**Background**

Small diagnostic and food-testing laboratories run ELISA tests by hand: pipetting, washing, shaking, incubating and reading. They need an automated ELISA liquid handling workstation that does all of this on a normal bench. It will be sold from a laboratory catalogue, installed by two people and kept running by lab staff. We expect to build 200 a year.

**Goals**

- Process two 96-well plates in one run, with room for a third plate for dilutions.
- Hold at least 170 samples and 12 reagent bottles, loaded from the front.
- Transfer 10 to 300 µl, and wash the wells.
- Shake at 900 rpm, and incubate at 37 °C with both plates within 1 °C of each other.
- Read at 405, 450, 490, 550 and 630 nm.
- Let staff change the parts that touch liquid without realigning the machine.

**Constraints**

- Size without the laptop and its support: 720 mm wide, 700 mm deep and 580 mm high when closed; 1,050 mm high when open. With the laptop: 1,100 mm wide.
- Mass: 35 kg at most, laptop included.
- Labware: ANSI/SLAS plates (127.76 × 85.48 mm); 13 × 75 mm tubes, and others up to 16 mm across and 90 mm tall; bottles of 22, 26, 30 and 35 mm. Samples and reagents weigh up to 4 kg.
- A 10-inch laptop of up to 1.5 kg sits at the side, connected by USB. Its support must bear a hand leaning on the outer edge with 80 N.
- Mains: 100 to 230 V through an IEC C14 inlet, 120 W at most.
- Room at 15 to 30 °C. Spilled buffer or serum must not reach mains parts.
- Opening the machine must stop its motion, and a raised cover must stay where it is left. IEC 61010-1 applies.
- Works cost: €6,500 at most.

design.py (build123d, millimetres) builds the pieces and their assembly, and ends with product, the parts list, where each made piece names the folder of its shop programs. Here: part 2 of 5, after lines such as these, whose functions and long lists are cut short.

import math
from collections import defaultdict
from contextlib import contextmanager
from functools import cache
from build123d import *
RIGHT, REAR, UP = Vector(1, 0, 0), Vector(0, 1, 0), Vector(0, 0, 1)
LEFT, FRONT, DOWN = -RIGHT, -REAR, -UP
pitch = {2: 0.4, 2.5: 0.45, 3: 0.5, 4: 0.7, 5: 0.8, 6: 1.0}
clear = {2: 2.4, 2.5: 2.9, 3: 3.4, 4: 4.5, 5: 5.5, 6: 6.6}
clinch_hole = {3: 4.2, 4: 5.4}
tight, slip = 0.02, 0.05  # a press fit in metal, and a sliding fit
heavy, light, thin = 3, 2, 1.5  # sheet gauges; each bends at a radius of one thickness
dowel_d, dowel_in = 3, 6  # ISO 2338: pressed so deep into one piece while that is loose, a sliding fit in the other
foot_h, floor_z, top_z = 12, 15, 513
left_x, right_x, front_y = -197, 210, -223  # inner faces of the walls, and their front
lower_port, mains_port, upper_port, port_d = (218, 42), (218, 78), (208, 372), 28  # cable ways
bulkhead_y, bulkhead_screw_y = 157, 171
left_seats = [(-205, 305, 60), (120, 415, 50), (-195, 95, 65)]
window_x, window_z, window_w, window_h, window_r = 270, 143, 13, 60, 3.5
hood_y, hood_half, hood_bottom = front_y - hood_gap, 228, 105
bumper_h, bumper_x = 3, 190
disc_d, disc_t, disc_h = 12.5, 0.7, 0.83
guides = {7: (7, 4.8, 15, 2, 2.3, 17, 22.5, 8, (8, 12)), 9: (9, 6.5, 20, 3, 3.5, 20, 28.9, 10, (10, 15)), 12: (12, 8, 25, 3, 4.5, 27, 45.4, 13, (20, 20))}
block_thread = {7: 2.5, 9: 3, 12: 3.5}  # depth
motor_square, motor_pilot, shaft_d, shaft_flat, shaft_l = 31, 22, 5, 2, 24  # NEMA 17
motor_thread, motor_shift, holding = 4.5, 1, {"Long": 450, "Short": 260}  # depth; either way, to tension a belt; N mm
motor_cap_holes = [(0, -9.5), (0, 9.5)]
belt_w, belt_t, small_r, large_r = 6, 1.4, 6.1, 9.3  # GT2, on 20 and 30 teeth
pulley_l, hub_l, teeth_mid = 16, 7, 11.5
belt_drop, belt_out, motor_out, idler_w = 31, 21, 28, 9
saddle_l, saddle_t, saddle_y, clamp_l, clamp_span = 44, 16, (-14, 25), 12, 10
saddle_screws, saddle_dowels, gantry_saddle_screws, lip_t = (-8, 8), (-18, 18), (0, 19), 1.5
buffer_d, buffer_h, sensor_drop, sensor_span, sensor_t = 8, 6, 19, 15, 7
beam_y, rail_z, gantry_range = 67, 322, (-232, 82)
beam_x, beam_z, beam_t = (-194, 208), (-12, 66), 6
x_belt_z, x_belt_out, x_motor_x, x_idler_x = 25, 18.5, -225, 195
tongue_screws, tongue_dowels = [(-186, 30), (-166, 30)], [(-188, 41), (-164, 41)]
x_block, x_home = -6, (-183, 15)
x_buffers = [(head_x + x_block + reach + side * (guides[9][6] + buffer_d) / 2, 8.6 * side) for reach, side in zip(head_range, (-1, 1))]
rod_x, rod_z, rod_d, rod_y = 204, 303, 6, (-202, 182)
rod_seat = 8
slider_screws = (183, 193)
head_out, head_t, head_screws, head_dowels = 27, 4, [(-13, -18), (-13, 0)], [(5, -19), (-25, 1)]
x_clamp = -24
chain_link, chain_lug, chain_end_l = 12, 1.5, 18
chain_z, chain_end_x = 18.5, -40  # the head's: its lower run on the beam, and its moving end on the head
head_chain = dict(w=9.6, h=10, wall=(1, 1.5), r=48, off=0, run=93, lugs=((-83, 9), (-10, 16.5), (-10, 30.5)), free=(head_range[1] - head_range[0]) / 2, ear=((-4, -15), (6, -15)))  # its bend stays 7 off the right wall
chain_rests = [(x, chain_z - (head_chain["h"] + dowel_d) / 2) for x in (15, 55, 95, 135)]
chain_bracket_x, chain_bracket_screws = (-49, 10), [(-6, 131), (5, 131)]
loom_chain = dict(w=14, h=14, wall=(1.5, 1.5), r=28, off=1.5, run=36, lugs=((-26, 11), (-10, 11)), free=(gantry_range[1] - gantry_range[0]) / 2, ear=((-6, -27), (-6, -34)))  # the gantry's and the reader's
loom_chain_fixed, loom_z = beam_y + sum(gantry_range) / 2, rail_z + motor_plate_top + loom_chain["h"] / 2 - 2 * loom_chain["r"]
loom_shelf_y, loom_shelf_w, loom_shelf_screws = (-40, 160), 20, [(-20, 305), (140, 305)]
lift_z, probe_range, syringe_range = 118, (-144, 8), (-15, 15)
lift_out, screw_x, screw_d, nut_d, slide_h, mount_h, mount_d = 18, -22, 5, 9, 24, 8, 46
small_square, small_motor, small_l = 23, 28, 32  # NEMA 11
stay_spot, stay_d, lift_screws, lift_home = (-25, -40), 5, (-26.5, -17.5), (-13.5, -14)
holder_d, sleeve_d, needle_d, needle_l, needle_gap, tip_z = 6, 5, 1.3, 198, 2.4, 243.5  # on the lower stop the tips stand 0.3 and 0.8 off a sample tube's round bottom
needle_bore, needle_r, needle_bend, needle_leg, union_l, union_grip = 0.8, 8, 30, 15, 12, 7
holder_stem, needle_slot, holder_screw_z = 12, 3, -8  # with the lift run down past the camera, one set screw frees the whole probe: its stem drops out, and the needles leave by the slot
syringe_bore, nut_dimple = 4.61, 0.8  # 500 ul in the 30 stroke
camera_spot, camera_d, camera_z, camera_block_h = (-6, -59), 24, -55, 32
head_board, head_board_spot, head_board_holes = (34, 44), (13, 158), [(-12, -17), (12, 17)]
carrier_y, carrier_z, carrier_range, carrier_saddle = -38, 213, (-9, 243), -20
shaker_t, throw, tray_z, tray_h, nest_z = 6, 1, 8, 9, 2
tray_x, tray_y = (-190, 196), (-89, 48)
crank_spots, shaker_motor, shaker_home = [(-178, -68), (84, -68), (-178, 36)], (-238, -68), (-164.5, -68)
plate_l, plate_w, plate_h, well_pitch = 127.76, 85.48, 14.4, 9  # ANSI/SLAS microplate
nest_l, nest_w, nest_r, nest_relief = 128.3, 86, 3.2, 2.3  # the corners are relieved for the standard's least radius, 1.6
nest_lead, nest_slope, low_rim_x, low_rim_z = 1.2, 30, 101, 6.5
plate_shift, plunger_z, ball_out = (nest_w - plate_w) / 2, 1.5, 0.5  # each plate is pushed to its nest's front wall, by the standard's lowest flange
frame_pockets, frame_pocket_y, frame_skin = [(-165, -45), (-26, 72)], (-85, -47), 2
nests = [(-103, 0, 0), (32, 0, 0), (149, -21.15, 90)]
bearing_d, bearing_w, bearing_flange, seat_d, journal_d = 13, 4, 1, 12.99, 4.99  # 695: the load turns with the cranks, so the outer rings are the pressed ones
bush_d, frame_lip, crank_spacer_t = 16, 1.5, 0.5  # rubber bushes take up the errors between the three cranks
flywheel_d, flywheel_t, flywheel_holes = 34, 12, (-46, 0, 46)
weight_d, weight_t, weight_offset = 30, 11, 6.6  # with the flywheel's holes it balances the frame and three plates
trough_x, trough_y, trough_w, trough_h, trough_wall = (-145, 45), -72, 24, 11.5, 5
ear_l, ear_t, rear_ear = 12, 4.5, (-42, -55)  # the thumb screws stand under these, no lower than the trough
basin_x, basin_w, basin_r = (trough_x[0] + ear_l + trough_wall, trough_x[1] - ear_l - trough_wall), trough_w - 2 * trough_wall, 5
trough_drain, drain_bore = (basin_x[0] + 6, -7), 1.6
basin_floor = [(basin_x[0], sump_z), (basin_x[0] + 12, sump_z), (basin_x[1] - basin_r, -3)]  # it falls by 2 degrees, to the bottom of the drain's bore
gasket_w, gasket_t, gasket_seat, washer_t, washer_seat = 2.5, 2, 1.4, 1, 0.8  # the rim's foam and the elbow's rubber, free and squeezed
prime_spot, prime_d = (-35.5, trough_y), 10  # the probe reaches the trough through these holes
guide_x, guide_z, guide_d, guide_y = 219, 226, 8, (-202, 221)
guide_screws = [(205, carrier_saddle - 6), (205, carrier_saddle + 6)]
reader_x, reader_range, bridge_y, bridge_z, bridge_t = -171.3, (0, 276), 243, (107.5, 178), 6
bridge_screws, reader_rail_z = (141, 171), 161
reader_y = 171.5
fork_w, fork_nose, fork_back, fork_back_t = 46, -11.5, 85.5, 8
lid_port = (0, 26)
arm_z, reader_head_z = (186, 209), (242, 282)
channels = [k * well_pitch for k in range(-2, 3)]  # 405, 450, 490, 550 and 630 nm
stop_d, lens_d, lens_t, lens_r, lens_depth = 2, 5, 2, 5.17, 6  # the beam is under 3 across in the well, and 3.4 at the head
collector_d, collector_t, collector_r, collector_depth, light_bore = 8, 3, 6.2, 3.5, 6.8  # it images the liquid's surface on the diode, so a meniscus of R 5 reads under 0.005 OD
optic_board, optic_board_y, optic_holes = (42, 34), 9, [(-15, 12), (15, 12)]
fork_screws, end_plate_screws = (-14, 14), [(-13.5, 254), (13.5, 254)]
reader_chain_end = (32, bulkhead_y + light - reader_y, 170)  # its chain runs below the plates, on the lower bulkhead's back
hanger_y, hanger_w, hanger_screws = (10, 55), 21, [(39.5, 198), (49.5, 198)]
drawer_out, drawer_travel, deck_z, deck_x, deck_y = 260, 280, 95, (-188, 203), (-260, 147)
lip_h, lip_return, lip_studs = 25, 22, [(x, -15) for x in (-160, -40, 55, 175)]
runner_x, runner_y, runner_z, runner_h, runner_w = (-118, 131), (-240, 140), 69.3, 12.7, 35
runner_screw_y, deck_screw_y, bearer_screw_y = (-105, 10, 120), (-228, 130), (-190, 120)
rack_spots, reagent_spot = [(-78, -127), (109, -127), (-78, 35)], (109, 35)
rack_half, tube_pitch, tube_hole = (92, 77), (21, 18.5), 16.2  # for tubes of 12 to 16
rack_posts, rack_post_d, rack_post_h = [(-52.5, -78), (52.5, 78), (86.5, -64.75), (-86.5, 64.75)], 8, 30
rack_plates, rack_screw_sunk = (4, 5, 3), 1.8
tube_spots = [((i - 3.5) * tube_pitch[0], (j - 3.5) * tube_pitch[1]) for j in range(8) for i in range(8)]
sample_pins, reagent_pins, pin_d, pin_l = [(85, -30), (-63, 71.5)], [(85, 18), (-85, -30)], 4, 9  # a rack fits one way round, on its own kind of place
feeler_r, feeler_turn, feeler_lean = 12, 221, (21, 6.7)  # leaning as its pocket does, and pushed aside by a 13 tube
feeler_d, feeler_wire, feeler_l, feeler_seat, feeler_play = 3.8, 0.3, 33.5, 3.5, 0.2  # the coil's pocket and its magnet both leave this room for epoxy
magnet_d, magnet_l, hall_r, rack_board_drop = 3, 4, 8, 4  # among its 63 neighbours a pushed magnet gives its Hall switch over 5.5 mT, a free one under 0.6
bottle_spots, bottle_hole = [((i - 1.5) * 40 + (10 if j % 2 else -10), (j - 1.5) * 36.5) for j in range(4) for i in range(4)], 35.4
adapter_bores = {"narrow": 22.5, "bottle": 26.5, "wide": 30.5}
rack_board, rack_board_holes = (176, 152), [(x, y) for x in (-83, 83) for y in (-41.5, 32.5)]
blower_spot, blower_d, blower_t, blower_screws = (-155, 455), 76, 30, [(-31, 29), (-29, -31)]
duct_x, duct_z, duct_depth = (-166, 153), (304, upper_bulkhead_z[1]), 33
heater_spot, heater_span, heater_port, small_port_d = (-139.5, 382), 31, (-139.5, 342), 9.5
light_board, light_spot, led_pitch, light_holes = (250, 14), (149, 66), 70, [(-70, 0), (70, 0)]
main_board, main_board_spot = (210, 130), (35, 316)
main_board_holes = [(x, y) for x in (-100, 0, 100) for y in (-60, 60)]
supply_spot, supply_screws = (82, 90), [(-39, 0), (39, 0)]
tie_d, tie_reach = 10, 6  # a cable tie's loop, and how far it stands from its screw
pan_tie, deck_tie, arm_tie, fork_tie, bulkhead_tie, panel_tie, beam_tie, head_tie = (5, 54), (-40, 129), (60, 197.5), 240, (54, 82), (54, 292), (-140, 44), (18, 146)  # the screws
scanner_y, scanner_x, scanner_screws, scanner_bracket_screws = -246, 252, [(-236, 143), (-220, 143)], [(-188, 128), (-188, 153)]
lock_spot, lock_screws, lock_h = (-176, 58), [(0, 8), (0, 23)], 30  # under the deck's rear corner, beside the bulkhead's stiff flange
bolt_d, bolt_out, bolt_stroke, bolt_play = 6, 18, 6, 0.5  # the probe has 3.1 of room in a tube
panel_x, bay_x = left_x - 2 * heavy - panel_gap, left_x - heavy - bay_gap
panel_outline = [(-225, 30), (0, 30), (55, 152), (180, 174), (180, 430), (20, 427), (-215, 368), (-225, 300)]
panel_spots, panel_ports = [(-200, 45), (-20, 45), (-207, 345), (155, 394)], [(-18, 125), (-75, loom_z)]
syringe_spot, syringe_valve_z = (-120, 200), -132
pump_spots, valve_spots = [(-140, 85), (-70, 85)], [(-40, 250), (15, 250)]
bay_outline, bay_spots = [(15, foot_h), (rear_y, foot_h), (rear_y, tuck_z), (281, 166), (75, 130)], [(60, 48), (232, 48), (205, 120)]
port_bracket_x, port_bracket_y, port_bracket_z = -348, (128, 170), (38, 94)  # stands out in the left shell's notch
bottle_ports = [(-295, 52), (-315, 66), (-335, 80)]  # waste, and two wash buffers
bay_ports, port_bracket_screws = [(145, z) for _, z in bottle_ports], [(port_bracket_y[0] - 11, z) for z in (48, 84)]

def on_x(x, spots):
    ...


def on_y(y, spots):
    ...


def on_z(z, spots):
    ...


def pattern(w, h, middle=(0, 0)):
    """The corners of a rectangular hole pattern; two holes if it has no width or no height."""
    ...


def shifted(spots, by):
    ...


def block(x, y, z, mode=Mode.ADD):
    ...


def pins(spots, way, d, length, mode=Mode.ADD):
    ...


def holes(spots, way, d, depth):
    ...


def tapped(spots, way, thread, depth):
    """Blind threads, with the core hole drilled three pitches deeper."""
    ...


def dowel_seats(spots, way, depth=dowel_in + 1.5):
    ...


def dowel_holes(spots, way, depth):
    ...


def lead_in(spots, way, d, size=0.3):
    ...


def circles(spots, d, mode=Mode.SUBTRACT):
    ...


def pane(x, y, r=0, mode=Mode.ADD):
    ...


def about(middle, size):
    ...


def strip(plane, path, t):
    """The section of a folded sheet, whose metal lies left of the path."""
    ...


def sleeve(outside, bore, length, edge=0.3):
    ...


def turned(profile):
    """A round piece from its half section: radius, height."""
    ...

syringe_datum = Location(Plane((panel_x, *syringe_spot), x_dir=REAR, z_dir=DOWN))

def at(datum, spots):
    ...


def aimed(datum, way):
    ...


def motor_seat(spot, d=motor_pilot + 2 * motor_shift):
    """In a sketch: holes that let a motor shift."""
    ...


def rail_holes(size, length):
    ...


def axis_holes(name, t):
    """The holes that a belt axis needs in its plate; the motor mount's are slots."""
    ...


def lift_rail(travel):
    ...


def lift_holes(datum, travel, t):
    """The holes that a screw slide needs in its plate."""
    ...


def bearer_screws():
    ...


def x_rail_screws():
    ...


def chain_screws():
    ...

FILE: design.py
@cache
def make_cross_beam():
    with BuildPart() as beam:
        with BuildSketch(Plane.XZ):
            pane(beam_x, beam_z, 2)
            circles([(x, 0) for x in x_rail_screws()] + x_buffers + pattern(sensor_span, 0, x_home) + chain_screws() + [beam_tie], 3)
            circles(tongue_screws, 4)
            circles([(x_idler_x, x_belt_z)], 5)
        extrude(amount=beam_t, dir=REAR)
        dowel_seats(on_y(0, tongue_dowels + chain_rests), REAR, beam_t)
        tapped([(x, beam_t / 2, beam_z[0]) for x in slider_screws], UP, 3, 5)
    return beam.part


def rod_slider(length, height, width, rod, d):
    """An open fork on a round guide: it carries weight, and lets that side float."""
    with BuildPart() as slider:
        with BuildSketch(Plane.XZ):
            pane(length, height, 1)
            with Locations((rod[0] + 10, rod[1])):
                SlotCenterToCenter(21, d + 0.1, mode=Mode.SUBTRACT)
        extrude(amount=width / 2, both=True)
    return slider.part


@cache
def make_beam_slider():
    with BuildPart() as slider:
        add(rod_slider((177, beam_x[1]), (-26, beam_z[0]), 8, (rod_x, rod_z - rail_z), rod_d))
        holes([(x, 0, beam_z[0]) for x in slider_screws], DOWN, clear[3], 14)
    return slider.part


def rod_block(d):
    with BuildPart() as piece:
        with BuildSketch():
            pane((-6, 6), (-14, 14), 1.5)
        extrude(amount=10)
        holes([(0, 0, 10)], DOWN, d, rod_seat + 0.5)
        lead_in([(0, 0, 10)], DOWN, d)
        holes([(6, side * 9, 5) for side in (-1, 1)], LEFT, 3, 12)
    return piece.part


@cache
def make_rod_block():
    return rod_block(rod_d)


@cache
def make_shaft_block():
    return rod_block(guide_d)


x_belt_under = x_belt_z - large_r - belt_t


@cache
def make_head_carriage():
    """Its lip lies against the underside of the rail's block."""
    back = guides[9][7]
    with BuildPart() as carriage:
        with BuildSketch(Plane.XZ.offset(back - lip_t)) as outline:
            pane((x_clamp - clamp_l / 2, 9), (-24, 11.5))
            pane(about(x_clamp, clamp_l), (0, x_belt_under))
            fillet(outline.vertices().group_by(Axis.Y)[0], 2)
            fillet([v for v in outline.vertices() if abs(v.Y - 11.5) < 0.1 and v.X < 0], 2.6)
            circles(pattern(*guides[9][8], (x_block, 0)), clear[3])
            circles(head_screws, 4)
        extrude(amount=head_out - back + lip_t)
        block((x_clamp - clamp_l, 10), (-back, 0), (-guides[9][5] / 2, x_belt_z), Mode.SUBTRACT)
        holes(on_y(-head_out, pattern(*guides[9][8], (x_block, 0))), REAR, 6, 9.5)
        dowel_seats(on_y(-head_out, head_dowels), REAR)
        tapped(on_z(x_belt_under, pattern(0, clamp_span, (x_clamp, -x_belt_out))), DOWN, 3, 6)
    return carriage.part


@cache
def make_head_plate():
    low, top = lift_z - lift_rail(probe_range) - mount_h, head_board_spot[1] + head_board[1] / 2
    with BuildPart() as plate:
        with BuildSketch(Plane.XZ) as outline:
            Polygon((-30, low), (9, low), (9, lift_z + 4), (30, lift_z + 14), (30, top), (-4, top), (-38, lift_z + mount_h + 4), (-38, lift_z - 2), (-30, lift_z - 10), align=None)
            fillet(outline.vertices(), 2)
            circles(head_screws, clear[4])
            circles(shifted(head_board_holes, head_board_spot) + chain_bracket_screws + [head_tie], 3)
        extrude(amount=head_t, dir=REAR)
        dowel_holes(on_y(0, head_dowels), REAR, head_t)
        lift_holes(Pos(0, 0, lift_z), probe_range, head_t)
    return plate.part


chain_seat_z = chain_z + 2 * head_chain["r"] - head_chain["h"] / 2


@cache
def make_chain_bracket():
    """On the head plate's back; it carries the chain's moving end, and stays clear of the chain's plane."""
    with BuildPart() as bracket:
        path = [(-head_out, chain_bracket_screws[0][1] + 6), (-head_out, chain_seat_z - heavy), (-head_chain["w"] - 1, chain_seat_z - heavy)]
        extrude(strip(Plane.YZ.offset(chain_bracket_x[0]), path, heavy), amount=chain_bracket_x[1] - chain_bracket_x[0], dir=RIGHT)
        holes(on_y(-head_out, chain_bracket_screws), REAR, clear[3], heavy)
        holes(on_y(-head_out, [(x, lift_z + mount_h / 2) for x in lift_screws]), REAR, 6.5, heavy)
        holes(on_z(chain_seat_z, shifted(head_chain["ear"], (chain_end_x, 0))), DOWN, 3, heavy)
    return bracket.part


@cache
def make_lift_mount():
    motor = (screw_x, -lift_out)
    with BuildPart() as mount:
        with BuildSketch():
            pane(about(screw_x, 32), (-mount_d, 0), 2)
            circles([motor], motor_pilot + 0.2)
            circles(pattern(small_square, small_square, motor), clear[2.5])
            circles([stay_spot], stay_d - tight)
        extrude(amount=mount_h)
        holes(on_z(0, pattern(small_square, small_square, motor)), UP, 5, 3)
        tapped([(x, 0, mount_h / 2) for x in lift_screws], FRONT, 3, 5)
    return mount.part


@cache
def make_lift_foot():
    with BuildPart() as foot:
        with BuildSketch():
            pane(about(screw_x, 16), (-mount_d, 0), 2)
            circles([(screw_x, -lift_out)], screw_d + 0.1)
        extrude(amount=mount_h)
        holes(on_z(mount_h, [stay_spot]), DOWN, stay_d + 0.2, mount_h - 2)
        tapped([(x, 0, mount_h / 2) for x in lift_screws], FRONT, 3, 8)
    return foot.part


slide_face = -lift_out - 8


def unslotted_slide():
    back = -guides[7][7]
    with BuildPart() as slide:
        with BuildSketch(Plane.XY.offset(-slide_h / 2)) as outline:
            Polygon((9, back), (-9, back), (-13, back - 3), (screw_x - 7.5, back - 3), (screw_x - 7.5, slide_face), (9, slide_face), align=None)
            fillet([v for v in outline.vertices() if v.X == -13], 6)
            circles([(0, -lift_out)], holder_d)
            circles([(screw_x, -lift_out)], nut_d)
        extrude(amount=slide_h)
        lead_in([(0, -lift_out, slide_h / 2)], DOWN, holder_d)
        lead_in([(screw_x, -lift_out, slide_h / 2)], DOWN, nut_d)
        holes(on_y(back, pattern(*guides[7][8][::-1])), FRONT, clear[2], back - slide_face)
        holes([(screw_x, slide_face, 4)], REAR, 3, 8)
        holes([(9, -lift_out, holder_screw_z)], LEFT, 3, 9)
    return slide.part


@cache
def make_lift_slide():
    with BuildPart() as slide:
        add(unslotted_slide())
        block(about(0, needle_slot), (slide_face, -lift_out), about(0, slide_h), Mode.SUBTRACT)
    return slide.part


@cache
def make_probe_holder():
    """Its key stands in the slide's slot, and sets the needles' angle."""
    stem, seat = (holder_d - slip) / 2, sleeve_d / 2
    with BuildPart() as holder:
        add(turned([(1.9, holder_stem), (stem - 0.3, holder_stem), (stem, holder_stem - 0.3), (stem, 0), (4.5, 0), (4.5, -22), (6.5, -24), (6.5, -43), (5.5, -44), (seat, -44), (seat, -26), (1.9, -26)]))
        block(about(0, needle_slot - slip), (-4.2, -2.4), (-1, holder_stem - 1))
        holes([(0, -6.5, -35)], REAR, 2, 6.5)
    return holder.part


needle_knee = Pos(needle_r, 0, needle_l) * Rot(0, needle_bend, 0) * Pos(-needle_r, 0, 0)  # z runs up the bent top


@cache
def make_needle():
    """Below the sleeve it is coated with PTFE but for its tip, so that no drop hangs between the two needles."""
    with BuildPart() as needle:
        with BuildLine(Plane.XZ) as path:
            knee, top = [(spot.X, spot.Z) for spot in at(needle_knee, [(0, 0, 0), (0, 0, needle_leg)])]
            Line((0, 0), (0, needle_l))
            TangentArc((0, needle_l), knee, tangent=(0, 1))
            Line(knee, top)
        with BuildSketch():
            Circle(needle_d / 2)
            Circle(needle_bore / 2, mode=Mode.SUBTRACT)
        sweep(path=path.line)
    return needle.part


@cache
def make_camera_block():
    with BuildPart() as piece:
        with BuildSketch():
            pane((-30, 14), (-74, -32), 3)
            circles([stay_spot], stay_d + slip)
            circles([camera_spot], camera_d - 6)
        extrude(amount=camera_block_h)
        holes(on_z(camera_block_h, [camera_spot]), DOWN, camera_d + 0.1, camera_block_h - 6)
        holes([(stay_spot[0], -32, camera_block_h / 2)], FRONT, 3, 8)
        holes([(14, camera_spot[1], camera_block_h / 2)], LEFT, 3, 12)
    return piece.part


# ---- Plate carrier and shaker

def on_saddle(places):
    return [(left_x - heavy - belt_out, carrier_saddle + y) for y in places]


def trough_screws():
    return [(trough_x[0] + trough_wall, trough_y), (trough_x[1] - trough_wall, trough_y), rear_ear]


@cache
def make_shaker_base():
    with BuildPart() as base:
        with BuildSketch() as outline:
            Polygon((-262, -90), (-192, -90), (-188, -86), (192, -86), (192, -34), (212, -34), (212, -6), (165, -6), (120, -50), (-166, -50), (-166, 47), (-191, 47), (-191, 4), (-232, 4), (-262, -44), align=None)
            fillet(outline.vertices(), 5.5)
            circles(crank_spots, seat_d)
            motor_seat(shaker_motor)
            circles(on_saddle(saddle_screws), clear[4])
            circles(guide_screws + pattern(0, sensor_span, shaker_home) + trough_screws(), 3)
            circles([prime_spot], prime_d)
        extrude(amount=shaker_t)
        lead_in(on_z(shaker_t, crank_spots), DOWN, seat_d)
        dowel_holes(on_z(0, on_saddle(saddle_dowels)), UP, shaker_t)
    return base.part


def basin_outline(margin=0):
    with BuildSketch() as outline:
        pane((basin_x[0] - margin, basin_x[1] + margin), about(trough_y, basin_w + 2 * margin), basin_r + margin)
    return outline.sketch


def level_trough():
    """The trough with its floor still level, at the depth of its shallow end."""
    back = trough_y + trough_w / 2
    with BuildPart() as trough:
        with BuildSketch() as outline:
            pane(trough_x, about(trough_y, trough_w), 5)
            pane(about(rear_ear[0], ear_l), (trough_y, rear_ear[1] + 4.5), 3)
            fillet([v for v in outline.vertices() if abs(v.Y - back) < 0.1 and abs(v.X - rear_ear[0]) < ear_l], 4.5)
            circles(trough_screws(), clear[3])
        extrude(amount=-trough_h)
        with BuildSketch(Plane.XY.offset(-ear_t)):
            pane(trough_x, about(trough_y, 2 * trough_w))
            pane((trough_x[0] + ear_l, trough_x[1] - ear_l), about(trough_y, trough_w), mode=Mode.SUBTRACT)
        extrude(amount=-trough_h, mode=Mode.SUBTRACT)
        extrude(basin_outline(gasket_w + 0.5), amount=-gasket_seat, mode=Mode.SUBTRACT)
        extrude(basin_outline(), amount=basin_floor[-1][1], mode=Mode.SUBTRACT)
    return trough.part


drain_port, drain_thread = Vector(trough_drain[0], trough_y + trough_w / 2, trough_drain[1]), trough_wall + 2


@cache
def make_waste_trough():
    """Takes what the probe primes and flushes; the waste pump draws it dry. It comes off by hand, to be washed."""
    with BuildPart() as fall:
        extrude(basin_outline(), amount=-trough_h)
        with BuildSketch(Plane.XZ.offset(-trough_y)):
            Polygon(*basin_floor, (basin_floor[-1][0], 0), (basin_x[0], 0), align=None)
        extrude(amount=trough_w, both=True, mode=Mode.INTERSECT)
    with BuildPart() as trough:
        add(level_trough())
        add(fall.part, mode=Mode.SUBTRACT)
        tapped([drain_port], FRONT, 5, drain_thread)
        with Locations(Plane(drain_port + FRONT * (drain_thread + 3 * pitch[5]), z_dir=FRONT)):  # the drill's point runs out in the floor
            Cone((5 - pitch[5]) / 2, 0, 1.25, align=(Align.CENTER, Align.CENTER, Align.MIN), mode=Mode.SUBTRACT)
    return trough.part


@cache
def make_trough_gasket():  # closed cells
    with BuildPart() as gasket:
        with BuildSketch():
            add(basin_outline(gasket_w))
            add(basin_outline(), mode=Mode.SUBTRACT)
        extrude(amount=gasket_t)
    return gasket.part


def plate_spots():
    return [Pos(x, y - plate_shift, nest_z) * Rot(0, 0, turn) for x, y, turn in nests]


def plunger_spots():
    """The ball plungers' noses, behind each plate."""
    return [Vector(x, y - plate_shift + (plate_l if turn else plate_w) / 2 + ball_out, nest_z + plunger_z) for x, y, turn in nests]


def nest_rims():
    return [Pos(x, y, low_rim_z if x > low_rim_x else tray_h) * Rot(0, 0, turn) for x, y, turn in nests]


def nest_corners():
    return pattern(nest_l - 2 * nest_relief, nest_w - 2 * nest_relief)


def nest_outline():
    with BuildSketch() as outline:
        RectangleRounded(nest_l, nest_w, nest_r)
        circles(nest_corners(), 2 * nest_r, Mode.ADD)
    return outline.sketch


def square_rimmed_frame():
    """The nests take ANSI/SLAS 1 plates; the dilution plate's has a lower rim."""
    with BuildPart() as frame:
        with BuildSketch():
            pane(tray_x, tray_y, 5)
            circles(crank_spots, bearing_d - 2)
            circles([prime_spot], prime_d)
            for x, y, turn in nests:
                with Locations(Pos(x, y) * Rot(0, 0, turn)):
                    RectangleRounded(112, 74, 6, mode=Mode.SUBTRACT)
                pane(about(x, 12), (0, nest_w / 2), nest_r, Mode.SUBTRACT)  # the plunger's ball stands in this
        extrude(amount=tray_h)
        for rim in nest_rims():
            extrude(Pos(0, 0, nest_z - rim.position.Z) * rim * nest_outline(), amount=tray_h, mode=Mode.SUBTRACT)
        block((low_rim_x, tray_x[1]), tray_y, (low_rim_z, tray_h), Mode.SUBTRACT)
        with BuildSketch():
            for x in frame_pockets:
                pane(x, frame_pocket_y, 6)
        extrude(amount=tray_h - frame_skin, mode=Mode.SUBTRACT)
        holes(on_z(0, crank_spots), UP, bush_d, tray_h - frame_lip)
        holes([(spot.X, tray_y[1], spot.Z) for spot in plunger_spots()], FRONT, 4, tray_y[1] - nest_w / 2)
    return frame.part


nest_lead_h = nest_lead / math.tan(math.radians(nest_slope))


@cache
def make_plate_frame():
    with BuildPart() as frame:
        add(square_rimmed_frame())
        for rim in nest_rims():
            with BuildSketch(Plane(rim)):
                RectangleRounded(nest_l + 2 * nest_lead, nest_w + 2 * nest_lead, nest_r + nest_lead)
            extrude(amount=-nest_lead_h, taper=nest_slope, mode=Mode.SUBTRACT)
            with Locations(rim), Locations(*nest_corners()):
                Cone(nest_r, nest_r + nest_lead, nest_lead_h, align=(Align.CENTER, Align.CENTER, Align.MAX), mode=Mode.SUBTRACT)
    return frame.part


crank_z = shaker_t + bearing_flange  # the top of the upper bearing
pin_z, web_z, crank_thread = tray_z + tray_h - frame_lip - bearing_w - crank_z, (0.6, 1.5), 5
hub_z = 2 * bearing_w + crank_spacer_t  # from there down to the pulley or the counterweight


def crank(tail):
    """z = 0 on the upper of its two bearings; the pin stands off the journal by the throw."""
    top = pin_z + bearing_w - 0.1
    with BuildPart() as piece:
        add(turned([(0, -tail), (journal_d / 2 - 0.3, -tail), (journal_d / 2, 0.3 - tail), (journal_d / 2, 0), (3.5, 0), (3.5, web_z[0]), (0, web_z[0])]))
        pins([(0, 0, web_z[0])], UP, 9.6, web_z[1] - web_z[0])
        pins([(throw, 0, web_z[1])], UP, 7, pin_z - web_z[1])
        pins([(throw, 0, pin_z)], UP, journal_d, top - pin_z)
        chamfer(piece.edges().sort_by(Axis.Z)[-1], 0.3)
        tapped([(throw, 0, top)], DOWN, 3, crank_thread)
    return piece.part


def flatted_crank(hub):
    tail = hub_z + hub
    with BuildPart() as piece:
        add(crank(tail))
        block((shaft_flat, shaft_d), (-3, 3), (-tail, hub_l - tail), Mode.SUBTRACT)
    return piece.part


@cache
def make_drive_crank():
    return flatted_crank(pulley_l)


@cache
def make_weight_crank():
    return flatted_crank(weight_t)


@cache
def make_idle_crank():
    tail = 2 * bearing_w - 0.1
    with BuildPart() as piece:
        add(crank(tail))
        tapped([(0, 0, -tail)], UP, 3, crank_thread)
    return piece.part


@cache
def make_flywheel():
    with BuildPart() as wheel:
        add(sleeve(flywheel_d, 13 + slip, flywheel_t, 0.5))
        holes([(RIGHT * 12).rotate(Axis.Z, turn) for turn in flywheel_holes], UP, 8, flywheel_t)  # on the throw's side; they also mark the parking angle
        holes([(0, -flywheel_d / 2, flywheel_t - 3)], REAR, 3, flywheel_d / 2)
    return wheel.part


@cache
def make_counterweight():
    with BuildPart() as weight:
        add(sleeve(weight_d, 0, weight_t, 0.5))
        holes([(weight_offset, 0, 0)], UP, shaft_d + tight, weight_t)
        holes([(weight_d / 2, 0, hub_l / 2)], LEFT, 3, weight_d / 2 - weight_offset)
    return weight.part


@cache
def make_carrier_slider():
    with BuildPart() as slider:
        add(rod_slider((200, 226), (0, 14), 20, (guide_x, guide_z - carrier_z - shaker_t), guide_d))
        holes([(x, y - carrier_saddle, 0) for x, y in guide_screws], UP, clear[3], 14)
    return slider.part


# ---- Reader: origin on the middle light beam, at the bench

@cache
def make_reader_bridge():
    with BuildPart() as bridge:
        with BuildSketch(Plane.XZ.offset(-bridge_y)):
            pane((left_x, right_x), bridge_z)
        extrude(amount=bridge_t, dir=REAR)
        axis_holes("Reader", bridge_t)
        for x, way in ((left_x, RIGHT), (right_x, LEFT)):
            tapped(on_x(x, [(bridge_y + bridge_t / 2, z) for z in bridge_screws]), way, 3, 8)
    return bridge.part


def under_arm(places):
    return [(x, bridge_y - belt_out - reader_y) for x in places]


def optic_screws():
    return shifted(optic_holes, (0, optic_board_y))


lamp_z, detector_z = arm_z[1] - 13, reader_head_z[0] + 24


@cache
def make_reader_arm():
    with BuildPart() as arm:
        block(about(0, fork_w), (fork_nose, fork_back), arm_z)
        with BuildSketch(Plane.XY.offset(arm_z[0])):  # room for the lamp board
            pane(about(0, fork_w + 10), (fork_nose + 2.5, 34))
        extrude(amount=lamp_z - arm_z[0], mode=Mode.SUBTRACT)
        beams = [(x, 0) for x in channels]
        holes(on_z(arm_z[1], beams), DOWN, stop_d, arm_z[1] - lamp_z)
        holes(on_z(arm_z[1], beams), DOWN, lens_d + 0.1, lens_depth)
        holes(on_z(arm_z[1], beams), DOWN, 6.1, 2.5)
        tapped(on_z(lamp_z, optic_screws()), UP, 3, 7)
        holes(on_z(arm_z[1], under_arm(saddle_screws)), DOWN, clear[4], arm_z[1] - arm_z[0])
        holes(on_z(arm_z[1], under_arm(saddle_screws)), DOWN, 8, 10)
        dowel_holes(on_z(arm_z[0], under_arm(saddle_dowels)), UP, 6)
        tapped([(x, fork_back, sum(arm_z) / 2) for x in fork_screws], FRONT, 4, 9)
        tapped(on_x(fork_w / 2, [arm_tie]), LEFT, 3, 5)
        tapped(on_x(fork_w / 2, hanger_screws), LEFT, 3, 6)
    return arm.part


reader_chain_seat = Pos(reader_chain_end) * Rot(0, 0, 180)


@cache
def make_chain_hanger():
    """On the arm's side; it carries the chain's moving end, and its notch passes the lamp's lead."""
    side, sole, top = fork_w / 2, reader_chain_end[2] - loom_chain["h"] / 2 - heavy, hanger_screws[0][1] + 6
    with BuildPart() as hanger:
        extrude(strip(Plane.XZ.offset(-hanger_y[0]), [(side, top), (side, sole), (side + hanger_w, sole)], heavy), amount=hanger_y[1] - hanger_y[0], dir=REAR)
        block((side, side + heavy), (hanger_y[0], hanger_screws[0][0] - 6), (arm_z[0] - 4, top), Mode.SUBTRACT)
        holes(on_x(side, hanger_screws), RIGHT, clear[3], heavy)
        holes(at(reader_chain_seat, on_z(-loom_chain["h"] / 2, loom_chain["ear"])), DOWN, 3, heavy)
    return hanger.part


def reader_lid_screws():
    return [(0, fork_back - 6), (0, 38)]


@cache
def make_reader_head():
    with BuildPart() as head:
        block(about(0, fork_w), (fork_nose + thin, fork_back), reader_head_z)
        with BuildSketch(Plane.XY.offset(detector_z - 7)):  # room for the detector board
            pane(about(0, fork_w - 3), (fork_nose - 10, 33), 4.5)
        extrude(amount=reader_head_z[1], mode=Mode.SUBTRACT)
        with BuildSketch(Plane.XY.offset(detector_z - 7)):
            pane(about(0, fork_w - 6), (43, fork_back - 12), 5)
        extrude(amount=reader_head_z[1], mode=Mode.SUBTRACT)
        beams = on_z(reader_head_z[0], [(x, 0) for x in channels])
        holes(beams, UP, light_bore, detector_z - 7 - reader_head_z[0])
        holes(beams, UP, collector_d + 0.1, collector_depth)
        tapped(on_z(detector_z - 7, optic_screws()), DOWN, 3, 6)
        tapped(on_z(reader_head_z[1], reader_lid_screws()), DOWN, 3, 6)
        tapped([(x, fork_nose + thin, z) for x, z in end_plate_screws], REAR, 3, 5.5)
        tapped([(x, fork_back, reader_head_z[0] + 9) for x in fork_screws], FRONT, 4, 9)
    return head.part


def reader_back_screws():
    return [(x, z) for x in fork_screws for z in (sum(arm_z) / 2, reader_head_z[0] + 9)]


@cache
def make_reader_back():
    with BuildPart() as back:
        with BuildSketch(Plane.XZ):
            pane(about(0, fork_w), (arm_z[0], reader_head_z[0] + 22), 2)
            circles(reader_back_screws(), clear[4])
        extrude(amount=fork_back_t, dir=REAR)
        tapped([(fork_w / 2, fork_back_t / 2, fork_tie)], LEFT, 3, 5)
    return back.part


@cache
def make_reader_lid():
    with BuildPart() as lid:
        with BuildSketch():
            pane(about(0, fork_w), (fork_nose, fork_back), 1)
            circles(reader_lid_screws(), clear[3])
            circles([lid_port], small_port_d)
        extrude(amount=thin)
    return lid.part


@cache
def make_reader_end_plate():
    with BuildPart() as plate:
        with BuildSketch(Plane.XZ):
            pane(about(0, fork_w), reader_head_z, 0.5)
            circles(end_plate_screws, clear[3])
        extrude(amount=thin, dir=REAR)
    return plate.part


# ---- Drawer and racks

def deck_pins():
    return [spot for rack in rack_spots for spot in shifted(sample_pins, rack)] + shifted(reagent_pins, reagent_spot)


@cache
def make_deck():
    with BuildPart() as deck:
        extrude(strip(Plane.YZ.offset(deck_x[0]), [(deck_y[1], 0), (deck_y[0], 0), (deck_y[0], -21)], heavy), amount=deck_x[1] - deck_x[0], dir=RIGHT)
        holes(on_z(0, deck_pins()), DOWN, pin_d, heavy)
        holes(on_z(0, [deck_tie]), DOWN, 3, heavy)
        holes([(lock_spot[0], bulkhead_y - bolt_out, 0)], DOWN, bolt_d + 2 * bolt_play, heavy)
        holes(on_z(0, [spot for rack in rack_spots for spot in shifted(rack_board_holes, rack)]), DOWN, clinch_hole[3], heavy)
        holes(on_y(deck_y[0], lip_studs), REAR, clear[3], heavy)
        with Locations(*[(x, y, 0) for x in runner_x for y in deck_screw_y]):
            CounterSinkHole(clear[3] / 2, 3.4, heavy, 90)
        with BuildSketch():  # finger hold
            with Locations((sum(deck_x) / 2, deck_y[0] + 30)):
                SlotOverall(80, 16)
        extrude(amount=-heavy, mode=Mode.SUBTRACT)
    return deck.part


@cache
def make_drawer_lip():
    with BuildPart() as lip:
        extrude(strip(Plane.YZ, [(0, 0), (0, -lip_h), (lip_return, -lip_h)], light), amount=hood_half, both=True)
        holes(on_y(0, lip_studs), REAR, 3, light)
    return lip.part


@cache
def make_slide_bearer():
    height = runner_z - floor_z
    with BuildPart() as bearer:
        section = strip(Plane.XZ.offset(-front_y - 8), [(-55, 0), (-38, 0), (-19, height - light), (19, height - light), (38, 0), (55, 0)], light)
        extrude(section, amount=runner_y[1] - front_y - 8, dir=REAR)
        holes([(x - runner_x[0], y, 0) for x, y in bearer_screws()[:4]], UP, clear[4], light)
        holes([(0, y, height) for y in runner_screw_y], DOWN, clinch_hole[4], light)
    return bearer.part


@cache
def make_deck_spacer():
    return sleeve(10, clear[3], deck_z - heavy - runner_z - runner_h)


def rack_outline():
    with BuildSketch() as outline:
        RectangleRounded(2 * rack_half[0], 2 * rack_half[1], 4)
        circles(rack_posts[:2], 12, Mode.ADD)
        circles(rack_posts, clear[3])
    return outline.sketch

def feeler_spots():
    return shifted(tube_spots, (feeler_r * math.cos(math.radians(feeler_turn)), feeler_r * math.sin(math.radians(feeler_turn))))


def feeler_roots(spots):
    """In the middle plate's underside: z runs up each spring's pocket, and x points away from its tube."""
    return [Pos(x, y, 0) * Rot(0, 0, feeler_turn) * Rot(0, feeler_lean[0], 0) for x, y in spots]


def rack_floor(pins):
    with BuildPart() as plate:
        with BuildSketch():
            add(rack_outline())
            circles(pins, pin_d + 0.3)
        extrude(amount=rack_plates[0])
        holes(on_z(0, rack_posts), UP, 6, rack_screw_sunk)
    return plate.part


@cache
def make_rack_floor():
    with BuildPart() as plate:
        add(rack_floor(sample_pins))
        with BuildSketch():
            circles(tube_spots, 7, Mode.ADD)
            with Locations(*[Pos(spot) * Rot(0, 0, feeler_turn) * Pos(4.75, 0) for spot in tube_spots]):  # the magnets swing in these
                SlotCenterToCenter(9.5, feeler_d + 1.5)
        extrude(amount=rack_plates[0], mode=Mode.SUBTRACT)
    return plate.part


@cache
def make_rack_middle():
    """Each feeler's pocket slants toward its tube's hole, which gives the straight spring its lean and its direction."""
    roots = feeler_roots(feeler_spots())
    with BuildPart() as plate:
        with BuildSketch():
            add(rack_outline())
            circles(tube_spots, tube_hole)
        extrude(amount=rack_plates[1])
        holes([(root * Pos(0, 0, -1)).position for root in roots], aimed(roots[0], UP), feeler_d + feeler_play, feeler_seat + 1)
    return plate.part


@cache
def make_rack_top():
    with BuildPart() as plate:
        with BuildSketch():
            add(rack_outline())
            circles(tube_spots, tube_hole)
        extrude(amount=rack_plates[2])
    return plate.part


@cache
def make_reagent_floor():
    return rack_floor(reagent_pins)


@cache
def make_reagent_plate():
    with BuildPart() as plate:
        with BuildSketch():
            add(rack_outline())
            circles(bottle_spots, bottle_hole)
        extrude(amount=rack_plates[2])
    return plate.part


@cache
def make_rack_post():
    with BuildPart() as post:
        add(sleeve(rack_post_d, 0, rack_post_h))
        tapped([(0, 0, 0)], UP, 3, 11)
        tapped([(0, 0, rack_post_h)], DOWN, 3, 11)
    return post.part


def adapter(bore, length):
    """Hangs in the reagent rack's top plate."""
    return turned([(bore / 2, 2), (18.5, 2), (19, 1.5), (19, 0), (17.5, 0), (17.5, 0.5 - length), (17, -length), (bore / 2, -length)])


@cache
def make_bottle_adapter():
    return adapter(adapter_bores["bottle"], 8)


@cache
def make_narrow_adapter():  # reaches down to a short bottle of 22
    return adapter(adapter_bores["narrow"], 48)


@cache
def make_wide_adapter():  # and to one of 30
    return adapter(adapter_bores["wide"], 48)


# ---- Fluidics and brackets

def loom_chain_screws():
    return shifted(loom_chain["lugs"], (loom_chain_fixed, loom_z))


@cache
def make_fluidics_panel():
    with BuildPart() as panel:
        with BuildSketch(Plane.YZ.offset(panel_x)) as outline:
            Polygon(*panel_outline, align=None)
            fillet(outline.vertices(), 8)
            circles(panel_spots, clear[4])
            circles([seat[:2] for seat in left_seats], 4)
            circles(panel_ports, port_d)
            circles([spot for pump in pump_spots for spot in pattern(44, 0, pump)] + [spot for valve in valve_spots for spot in pattern(30, 0, valve)], 3)
            circles(loom_shelf_screws + loom_chain_screws() + [panel_tie], 3)
        extrude(amount=heavy, dir=RIGHT)
        lift_holes(syringe_datum, syringe_range, heavy)
        holes(at(syringe_datum, on_y(0, pattern(36, 0, (0, syringe_valve_z)))), RIGHT, 3, heavy)
    return panel.part


@cache
def make_loom_shelf():
    """The gantry's chain rolls on this, above the shaker's motor; the reader's on a second one."""
    face, top = panel_x + heavy, loom_z - loom_chain["h"] / 2
    with BuildPart() as shelf:
        section = strip(Plane.XZ.offset(-loom_shelf_y[0]), [(face + loom_shelf_w, top), (face, top), (face, loom_shelf_screws[0][1] - 6)], light)
        extrude(section, amount=loom_shelf_y[1] - loom_shelf_y[0], dir=REAR)
        holes(on_x(face, loom_shelf_screws), RIGHT, clear[3], light)
    return shelf.part


@cache
def make_bottle_bay_panel():
    with BuildPart() as panel:
        with BuildSketch(Plane.YZ.offset(bay_x)) as outline:
            Polygon(*bay_outline, align=None)
            fillet(outline.vertices(), 4)
            circles(bay_spots, clear[4])
            circles(bay_ports, small_port_d)
            circles(port_bracket_screws, clinch_hole[3])
        extrude(amount=light, dir=LEFT)
    return panel.part


@cache
def make_port_bracket():
    face, (front, back) = bay_x - light, port_bracket_y
    with BuildPart() as bracket:
        path = [(port_bracket_x, back), (port_bracket_x, front), (face - light, front), (face - light, front - 16)]
        extrude(strip(Plane.XY.offset(port_bracket_z[0]), path, light), amount=port_bracket_z[1] - port_bracket_z[0], dir=UP)
        holes(on_x(face, port_bracket_screws), LEFT, clear[3], light)
        holes(on_y(front, bottle_ports), REAR, 6.2, light)
    return bracket.part


@cache
def make_scanner_bracket():
    skin = right_x + heavy
    with BuildPart() as bracket:
        extrude(strip(Plane.XY.offset(window_z - 23), [(skin, -180), (skin, -202), (scanner_x - light, -202), (scanner_x - light, scanner_y + 3)], light), amount=41, dir=UP)
        holes(on_x(skin, scanner_bracket_screws), RIGHT, clear[3], light)
        holes(on_x(scanner_x, scanner_screws), LEFT, clear[3], light)
    return bracket.part


# ---- Circuit boards, bare

board_t = 1.6


def bare_board(size, spots):
    with BuildPart() as board:
        with BuildSketch():
            RectangleRounded(*size, 2)
            circles(spots, 3.2)
        extrude(amount=board_t)
    return board.part


@cache
def make_main_board():
    return bare_board(main_board, main_board_holes)


@cache
def make_head_board():
    return bare_board(head_board, head_board_holes)


@cache
def make_light_board():
    return bare_board(light_board, light_holes)


@cache
def make_lamp_board():
    return bare_board(optic_board, optic_holes)


@cache
def make_detector_board():
    return bare_board(optic_board, optic_holes)


@cache
def make_rack_board():
    return bare_board(rack_board, rack_board_holes)


# ---- Standard parts

def socket(z, across, depth):
    with BuildSketch(Plane.XY.offset(z)) as key:
        RegularPolygon(across / 2, 6, major_radius=False)
    extrude(key.sketch, amount=-depth, mode=Mode.SUBTRACT)


def shank(d, length):
    return [(0, -length), (0.38 * d, -length), (d / 2, 0.12 * d - length)]


@cache
def make_cap_screw(d, length):
    r = {2: 1.9, 2.5: 2.25, 3: 2.75, 4: 3.5}[d]
    with BuildPart() as screw:
        add(turned([*shank(d, length), (d / 2, 0), (r, 0), (r, 0.9 * d), (r - 0.08 * d, d), (0, d)]))
        socket(d, 0.78 * d, 0.55 * d)
    return screw.part


@cache
def make_button_screw(d, length):
    r = {3: 2.85, 4: 3.8, 5: 4.75, 6: 5.25}[d]
    with BuildPart() as screw:
        with BuildSketch(Plane.XZ):
            with BuildLine():
                Polyline((0.42 * d, 0.54 * d), (0, 0.54 * d), *shank(d, length), (d / 2, 0), (r, 0), (r, 0.08 * d))
                RadiusArc((r, 0.08 * d), (0.42 * d, 0.54 * d), -d)
            make_face()
        revolve(axis=Axis.Z)
        socket(0.54 * d, 0.62 * d, 0.33 * d)
    return screw.part


@cache
def make_flat_screw(d, length):
    with BuildPart() as screw:
        add(turned([*shank(d, length), (d / 2, -0.62 * d), (1.12 * d, 0), (0, 0)]))
        socket(0, 2 * d / 3, 0.4 * d)
    return screw.part


@cache
def make_set_screw(d, length):
    with BuildPart() as screw:
        add(turned([*shank(d, length), (d / 2, 0), (0, 0)]))
        socket(0, d / 2, d / 2)
    return screw.part


def hexagon(across, height):
    with BuildSketch() as flats:
        RegularPolygon(across / 2, 6, major_radius=False)
    extrude(flats.sketch, amount=height)


@cache
def make_nut(d):
    across, height = {3: (5.5, 2.4), 4: (7, 3.2), 6: (10, 5.2)}[d]
    with BuildPart() as nut:
        hexagon(across, height)
        holes([(0, 0, 0)], UP, d, height)
    return nut.part


@cache
def make_clinch_nut(d):
    r, height = {3: (3.15, 1.5), 4: (3.95, 2)}[d]
    return turned([(d / 2, -0.9), (clinch_hole[d] / 2, -0.9), (clinch_hole[d] / 2, 0), (r, 0), (r, height), (d / 2, height)])


@cache
def make_clinch_standoff(d, length):
    return sleeve(clinch_hole[d], d, length, 0)


@cache
def make_clinch_stud(d, length):
    return turned([(0, 0), (d / 2, 0), (d / 2, length - 0.12 * d), (0.38 * d, length), (0, length)])


@cache
def make_standoff(d, length):
    with BuildPart() as post:
        hexagon(7, length)
        holes([(0, 0, 0)], UP, d, 12)
        holes([(0, 0, length)], DOWN, d, 12)
    return post.part


@cache
def make_washer(d):
    return sleeve(*{3: (7, 3.2, 0.5), 4: (9, 4.3, 0.8), 6: (12, 6.4, 1.6)}[d], 0)


@cache
def make_nylon_washer():
    return sleeve(12, 6.4, 1.6, 0)


@cache
def make_disc_spring():
    return turned([(3.1, disc_h - disc_t), (disc_d / 2, 0), (disc_d / 2, disc_t), (3.1, disc_h)])


@cache
def make_toothed_washer():
    with BuildPart() as washer:
        add(sleeve(8, 4.3, 0.5, 0))
        with PolarLocations(3.9, 11):
            Box(1.6, 0.5, 2, mode=Mode.SUBTRACT)
    return washer.part


@cache
def make_dowel(length):
    return sleeve(dowel_d, 0, length)


@cache
def make_rack_pin():
    collar = pin_d / 2 + 0.04
    return turned([(0, 0), (collar, 0), (collar, heavy - 0.5), (pin_d / 2, heavy), (pin_d / 2, pin_l - 2.5), (1.2, pin_l), (0, pin_l)])


@cache
def make_rack_screw():
    with BuildPart() as screw:
        add(sleeve(7, 0, 6, 0.5))
        pins([(0, 0, 0)], DOWN, 3, 10)
    return screw.part


@cache
def make_board_spacer():
    return sleeve(6, 3.2, 5, 0)


@cache
def make_bumper():
    return turned([(0, 0), (5, 0), (4.2, -bumper_h), (0, -bumper_h)])


@cache
def make_rubber_foot():
    return turned([(2, 0), (12.5, 0), (11, -foot_h), (0, -foot_h), (0, -9), (2, -9)])


@cache
def make_buffer():
    return sleeve(buffer_d, 3, buffer_h)


@cache
def make_rod_buffer():
    return sleeve(8, rod_d - 0.2, beam_y + gantry_range[0] - 2 - rod_y[0])


@cache
def make_grommet(d, t):
    r = d / 2
    return turned([(r - 1.5, -t - 1.5), (r + 1.5, -t - 1.5), (r + 1.5, -t), (r, -t), (r, 0), (r + 1.5, 0), (r + 1.5, 1.5), (r - 1.5, 1.5)])


@cache
def make_cable_tie():
    with BuildPart() as tie:
        with BuildSketch():
            pane((-tie_reach - 4, 4), about(0, 10), 2)
            circles([(0, 0)], clear[3])
        extrude(amount=2)
        pins([(-tie_reach - 1.8, 0, 2.5 + tie_d / 2)], RIGHT, tie_d + 2, 3.6)
        holes([(-tie_reach - 1.8, 0, 2.5 + tie_d / 2)], RIGHT, tie_d, 3.6)
    return tie.part


@cache
def make_hood_magnet():
    return sleeve(12, 0, 3, 0.15)


@cache
def make_feeler_magnet():
    return sleeve(magnet_d, 0, magnet_l, 0.15)


def feeler_bend(lean):
    """The datum at the end of a spring's bend, which begins 1 below the plate; the length that follows is straight."""
    r, turn = 12, feeler_lean[0] - lean
    return Pos(r, 0, -1) * Rot(0, -turn, 0) * Pos(-r, 0, 0), feeler_l - 1 - r * math.radians(turn)


@cache
def make_feeler_spring():
    """Its initial tension holds it straight up to 0.52 N mm; its own weight and the magnets' forces ask 0.14."""
    return turned([(feeler_d / 2 - feeler_wire, -feeler_l), (feeler_d / 2, -feeler_l), (feeler_d / 2, feeler_seat), (feeler_d / 2 - feeler_wire, feeler_seat)])


@cache
def make_pushed_feeler_spring():
    datum, rest = feeler_bend(feeler_lean[1])
    with BuildPart() as spring:
        with BuildLine(Plane.XZ) as path:
            knee, end = [(spot.X, spot.Z) for spot in at(datum, [(0, 0, 0), (0, 0, -rest)])]
            Line((0, feeler_seat), (0, -1))
            TangentArc((0, -1), knee, tangent=(0, -1))
            Line(knee, end)
        with BuildSketch(Plane.XY.offset(feeler_seat)):
            Circle(feeler_d / 2)
            Circle(feeler_d / 2 - feeler_wire, mode=Mode.SUBTRACT)
        sweep(path=path.line)
    return spring.part


@cache
def make_earth_lug():
    with BuildPart() as lug:
        add(sleeve(8, 4.3, 0.8, 0))
        block(about(0, 3.4), (3, 8), (0, 0.8))
        pins([(0, 7, 2)], REAR, 4, 9)
    return lug.part


def knob(d, height):
    with BuildPart() as grip:
        add(turned([(0, 0), (0.3 * d, 0), (0.3 * d, 0.35 * height), (d / 2, 0.5 * height), (d / 2, 0.88 * height), (0.4 * d, height), (0, height)]))
        with PolarLocations(0.64 * d, 6):
            Cylinder(0.2 * d, 3 * height, mode=Mode.SUBTRACT)
    return grip.part


@cache
def make_hood_knob():
    with BuildPart() as grip:
        add(knob(26, 16))
        holes([(0, 0, 0)], UP, 6, 12)
    return grip.part


@cache
def make_thumb_screw(length):
    with BuildPart() as screw:
        add(sleeve(15, 0, 12, 1))
        pins([(0, 0, 0)], DOWN, 4, length)
    return screw.part


@cache
def make_shelf_knob():
    with BuildPart() as screw:
        add(knob(18, 10))
        pins([(0, 0, 0)], DOWN, 6, 30)
    return screw.part


@cache
def make_ball_plunger():
    """Its ball stands 1 out when free."""
    with BuildPart() as plunger:
        add(turned([(0, 0), (1.6, 0), (2, -0.5), (2, -6), (0, -6)]))
        with Locations((0, 0, ball_out - 1.5)):
            Sphere(1.5)
    return plunger.part


@cache
def make_bearing_inner():
    return sleeve(7.6, shaft_d, bearing_w, 0)


@cache
def make_bearing_outer():
    return sleeve(bearing_d, 7.7, bearing_w)


@cache
def make_flanged_outer():
    r, seat = bearing_d / 2, bearing_w - bearing_flange
    return turned([(3.85, 0), (r - 0.2, 0), (r, 0.2), (r, seat), (r + 1, seat), (r + 1, bearing_w), (3.85, bearing_w)])


@cache
def make_bearing_bush():
    return sleeve(bush_d + 0.2, bearing_d - 0.2, bearing_w)


@cache
def make_crank_spacer():
    return sleeve(7, shaft_d + 0.1, crank_spacer_t, 0)


# ---- Guides and drives, bought

def rail_section(size, play=0):
    w, h = guides[size][0] / 2 + play, guides[size][1] + play
    half = [(w, 0), (w, 0.55 * h), (w - 0.7, 0.68 * h), (w, 0.81 * h), (w, h)]
    with BuildSketch(Plane.YZ) as section:
        Polygon(*half, *[(-y, z) for y, z in half[::-1]], align=None)
    return section.sketch


@cache
def make_rail(size, length):
    height, thread, sunk = guides[size][1], guides[size][3], guides[size][4]
    with BuildPart() as rail:
        extrude(rail_section(size), amount=length / 2, both=True)
        spots = [(x, 0, height) for x in rail_holes(size, length)]
        holes(spots, DOWN, clear[thread], height)
        holes(spots, DOWN, 2 * thread + 0.1, sunk)
    return rail.part


@cache
def make_guide_block(size):
    _, height, _, thread, _, width, length, top, screws = guides[size]
    with BuildPart() as runner:
        block(about(0, length), about(0, width), (size / 4, top))
        extrude(rail_section(size, 0.04), amount=length, both=True, mode=Mode.SUBTRACT)
        holes(on_z(top, pattern(*screws)), DOWN, thread, block_thread[size])
    return runner.part


def motor_case(side, length, square, thread, depth):
    with BuildPart() as case:
        with BuildSketch() as section:
            Rectangle(side, side)
            chamfer(section.vertices(), side / 11)
        extrude(amount=-length)
        pins([(0, 0, 0)], UP, motor_pilot, 2)
        block((-6, 6), (side / 2, side / 2 + 5), (1 - length, 8 - length))  # keyed plug
        holes([(0, 0, 2)], DOWN, shaft_d + 0.08, length)
        holes(on_z(0, pattern(square, square)), DOWN, thread, depth)
    return case.part


@cache
def make_stepper(length):
    with BuildPart() as case:
        add(motor_case(42, length, motor_square, 3, motor_thread))
        holes(on_z(-length, motor_cap_holes), UP, 3, motor_thread)
    return case.part


@cache
def make_stepper_rotor(length):
    with BuildPart() as rotor:
        pins([(0, 0, 2.1 - length)], UP, shaft_d, length + shaft_l - 2.1)
        block((shaft_flat, shaft_d), (-3, 3), (5, shaft_l), Mode.SUBTRACT)
    return rotor.part


@cache
def make_screw_motor():
    return motor_case(small_motor, small_l, small_square, 2.5, 4)


@cache
def make_lead_screw(travel):
    return turned([(0, 2.1 - small_l), (screw_d / 2, 2.1 - small_l), (screw_d / 2, lift_rail(travel) + 2 * mount_h - 1.5), (2, lift_rail(travel) + 2 * mount_h - 1), (0, lift_rail(travel) + 2 * mount_h - 1)])


@cache
def make_lead_nut():
    with BuildPart() as nut:
        add(sleeve(nut_d - slip, screw_d + 0.08, 16))
        holes([(0, nut_dimple - nut_d / 2, 8)], FRONT, 3, nut_dimple)  # the set screw's end sits in this
    return nut.part


@cache
def make_pulley(r):
    hub = 6.5 if r == small_r else 8
    with BuildPart() as pulley:
        add(turned([(shaft_d / 2, 0), (hub, 0), (hub, hub_l), (r + 2.6, hub_l), (r + 2.6, hub_l + 1), (r, hub_l + 1), (r, pulley_l - 1), (r + 2.6, pulley_l - 1), (r + 2.6, pulley_l), (shaft_d / 2, pulley_l)]))
        teeth = round(math.pi * (r + 0.25))
        with Locations((0, 0, teeth_mid)), PolarLocations(r - 0.15, teeth):
            Cylinder(0.55, pulley_l - hub_l - 2, mode=Mode.SUBTRACT)
        holes([(hub, 0, hub_l / 2)], LEFT, 3, hub)
    return pulley.part


@cache
def make_idler(r):
    h = idler_w / 2 - 0.2
    return turned([(4.04, -h), (r + 2.6, -h), (r + 2.6, 0.8 - h), (r, 0.8 - h), (r, h - 0.8), (r + 2.6, h - 0.8), (r + 2.6, h), (4.04, h), (4.04, 1.1), (4.6, 1.1), (4.6, -1.1), (4.04, -1.1)])


@cache
def make_idler_race():
    h = idler_w / 2
    return turned([(2.5, -h), (4, -h), (4, -1), (4.55, -1), (4.55, 1), (4, 1), (4, h), (2.5, h)])


@cache
def make_belt(r, span):
    with BuildPart() as belt:
        with BuildSketch():
            SlotCenterToCenter(span, 2 * (r + belt_t))
            SlotCenterToCenter(span, 2 * r, mode=Mode.SUBTRACT)
        extrude(amount=belt_w / 2, both=True)
    return belt.part


@cache
def make_round_guide(d, length):
    return sleeve(d, 0, length, 0.4)


def chain_links(chain):
    """From the last fixed joint toward -x; -y runs away from the face that the chain is screwed to."""
    (side, lid), h, x = chain["wall"], chain["h"], (-chain["run"], 0)
    with BuildPart() as links:
        with BuildSketch(Plane.XZ.offset(chain["off"])):
            pane(x, about(0, h), 2)
            circles([(joint, way * (h / 2 + 1)) for joint in range(-chain_link, x[0] + 3, -chain_link) for way in (-1, 1)], 4)
        extrude(amount=chain["w"])
        block(x, (side - chain["off"] - chain["w"], -side - chain["off"]), about(0, h - 2 * lid), Mode.SUBTRACT)
    return links.part


def chain_run(chain):
    with BuildPart() as run:
        add(chain_links(chain))
        for x, z in chain["lugs"]:
            block(about(x, 9), (-chain_lug, 0), (chain["h"] / 2 - chain["wall"][1], z + 4))
        holes(on_y(0, chain["lugs"]), FRONT, clear[3], chain_lug)
    return run.part


def chain_end(chain):
    """The moving end: open on top, with an ear for two screws."""
    (xs, ys), (side, lid), low = zip(*chain["ear"]), chain["wall"], -chain["h"] / 2
    near, far = -chain["off"], -chain["off"] - chain["w"]
    with BuildPart() as end:
        block(about(0, chain_end_l), (far, near), about(0, chain["h"]))
        block(about(0, chain_end_l), (far + side, near - side), (low + lid, -low), Mode.SUBTRACT)
        block((min(xs) - 3, max(xs) + 3), (min(ys) - 3.5, far + side), (low, low + lid))
        holes(on_z(low, chain["ear"]), UP, clear[3], lid)
    return end.part


@cache
def make_cable_chain():
    return chain_run(head_chain)


@cache
def make_cable_chain_end():
    return chain_end(head_chain)


@cache
def make_loom_chain():
    return chain_run(loom_chain)


@cache
def make_loom_chain_end():
    return chain_end(loom_chain)


@cache
def make_runner_outer():
    w, (front, back) = runner_w / 2, runner_y
    with BuildPart() as outer:
        block((-w, w), runner_y, (0, 10))
        block((1.2 - w, w - 1.2), (front, back - 2), (1.2, 8.8), Mode.SUBTRACT)
        block((-12, 12), (front, back - 2), (1.2, 10), Mode.SUBTRACT)
        block((6, 11), about(back - drawer_travel - 12.5, 5), (1.2, 4.4))  # stops the inner member
        holes([(0, y, 0) for y in runner_screw_y], UP, clear[4], 1.2)
    return outer.part


@cache
def make_runner_inner():
    w, (front, back) = runner_w / 2, (runner_y[0], runner_y[1] - 2)
    with BuildPart() as inner:
        block((1.25 - w, w - 1.25), (front, back), (4.6, 8.75))
        block((-11, 11), (front, back), (4.6, runner_h))
        block((-9.5, 9.5), (front, back - 10), (4.6, runner_h - 3.5), Mode.SUBTRACT)
        block((6, 11), (back - 8, back), (1.25, 4.6))
        holes([(0, y, runner_h) for y in deck_screw_y], DOWN, 3, 5)
    return inner.part


# ---- Electric and fluid units, bought

@cache
def make_sensor():
    with BuildPart() as sensor:
        with BuildSketch():
            RectangleRounded(22, 7, 1.5)
            circles(pattern(sensor_span, 0), 3.2)
        extrude(amount=sensor_t)
    return sensor.part


@cache
def make_air_sensor():
    with BuildPart() as sensor:
        hexagon(7, 4)
        add(turned([(0, 0), (2, 0), (2, -6), (1, -7), (1, -12), (1.3, -13), (1, -14), (0, -14)]))
    return sensor.part


@cache
def make_drawer_lock():
    with BuildPart() as lock:
        block(about(0, 22), (-bolt_out - 9, 0), (0, lock_h))
        holes([(0, -bolt_out, 4)], UP, bolt_d + 0.1, lock_h)
        holes([(0, -bolt_out, 4)], UP, bolt_d + 3.2, 2 + bolt_stroke)  # its collar runs in this
        holes(on_y(0, lock_screws), FRONT, 3, 6)
    return lock.part


@cache
def make_lock_bolt():
    r, tip = bolt_d / 2, deck_z - heavy - 1.5 - lock_spot[1]
    with BuildPart() as bolt:
        with Locations((0, -bolt_out, 0)):
            add(turned([(0, 4), (r + 1.5, 4), (r + 1.5, 6), (r, 6), (r, tip - 1), (r - 1, tip), (0, tip)]))
    return bolt.part


@cache
def make_blower():
    r, mouth = blower_d / 2, [x - blower_spot[0] for x in duct_x]
    with BuildPart() as blower:
        with BuildSketch(Plane.XZ):
            Circle(r - 2)
            pane((mouth[0] + 4, r - 2), (duct_z[1] - blower_spot[1] - 2, 0))
        extrude(amount=blower_t)
        with BuildSketch(Plane.XZ):
            for spot in blower_screws:
                with Locations(Pos(spot) * Rot(0, 0, math.degrees(math.atan2(spot[1], spot[0]))) * Pos(-4, 0)):
                    SlotCenterToCenter(8, 9)
            circles(blower_screws, clear[4])
        extrude(amount=4)
        holes([(0, -blower_t, 0)], REAR, 50, blower_t - 2)
        block((mouth[0] + 6, r - 4), (2 - blower_t, -2), (duct_z[1] - blower_spot[1] - 2, 0), Mode.SUBTRACT)
        pins([(0, -2, 0)], FRONT, 30, blower_t - 6)
        with Locations(Plane.XZ.offset(blower_t / 2 - 1)), PolarLocations(22, 24):
            Box(5, 0.8, blower_t - 6)
    return blower.part


@cache
def make_heater():
    with BuildPart() as heater:
        block((-23, 23), (-27, 0), (-24, 24))
        with Locations((0, -16, 0)), GridLocations(4.2, 0, 10, 1):
            Box(3, 17, 48, mode=Mode.SUBTRACT)
        holes(on_y(0, pattern(heater_span, 0)), FRONT, 3, 6)
    return heater.part


@cache
def make_power_supply():
    with BuildPart() as supply:
        block(about(0, 159), about(0, 97), (0, 30))
        block((66, 80), about(0, 94), (14, 28.5), Mode.SUBTRACT)  # under the terminal cover, which is open to the rear only
        with Locations((73, 0, 14)), GridLocations(0, 9.5, 1, 7):  # terminals: L, N, earth, 0 V and 24 V twice
            Cylinder(3, 3)
        with Locations((-8, 0, 30)), GridLocations(10, 0, 13, 1):
            Box(4, 76, 2, mode=Mode.SUBTRACT)
        holes(on_z(0, supply_screws), UP, 3, 5)
    return supply.part


@cache
def make_mains_inlet():
    with BuildPart() as inlet:  # IEC 60320 C14
        with BuildSketch():
            RectangleRounded(46, 54, 5)
            circles(pattern(38, 0), clear[3])
        extrude(amount=3)
        block(about(0, 27), about(0, 47), (-40, 0))
        block(about(0, 24), (-22, -5), (-14, 3), Mode.SUBTRACT)
        for x, y in ((-7, -15), (7, -15), (0, -11)):
            block(about(x, 2), about(y, 4), (-14, 0))
        block(about(0, 22), (-2, 6), (3, 4))
        block(about(0, 18), (10, 21), (3, 7))
    return inlet.part


@cache
def make_data_socket():
    with BuildPart() as usb:  # USB type B
        with BuildSketch():
            RectangleRounded(33, 16, 3)
            circles(pattern(26, 0), clear[3])
        extrude(amount=3)
        block(about(0, 13), about(0, 12), (-24, 0))
        block(about(0, 8.5), about(0, 7.8), (-8, 3), Mode.SUBTRACT)
    return usb.part


@cache
def make_scanner():
    with BuildPart() as scanner:
        block((0, 28), (0, 42), about(0, 44))
        block((11, 25), (0, 1), about(0, 34), Mode.SUBTRACT)
        holes(on_x(0, shifted(scanner_screws, (-scanner_y, -window_z))), RIGHT, 3, 6)
    return scanner.part


@cache
def make_camera():
    return turned([(0, 2), (5, 2), (5, -4), (8, -4), (8, 0), (camera_d / 2, 0), (camera_d / 2, 53), (camera_d / 2 - 1, 54), (0, 54)])


@cache
def make_filter():
    return sleeve(6, 0, 2, 0)


@cache
def make_lens(d, t, r):
    with BuildPart() as lens:
        pins([(0, 0, 0)], UP, d, t)
        with Locations((0, 0, t - r)):
            Sphere(r, rotation=(90, 0, 0), mode=Mode.INTERSECT)
    return lens.part
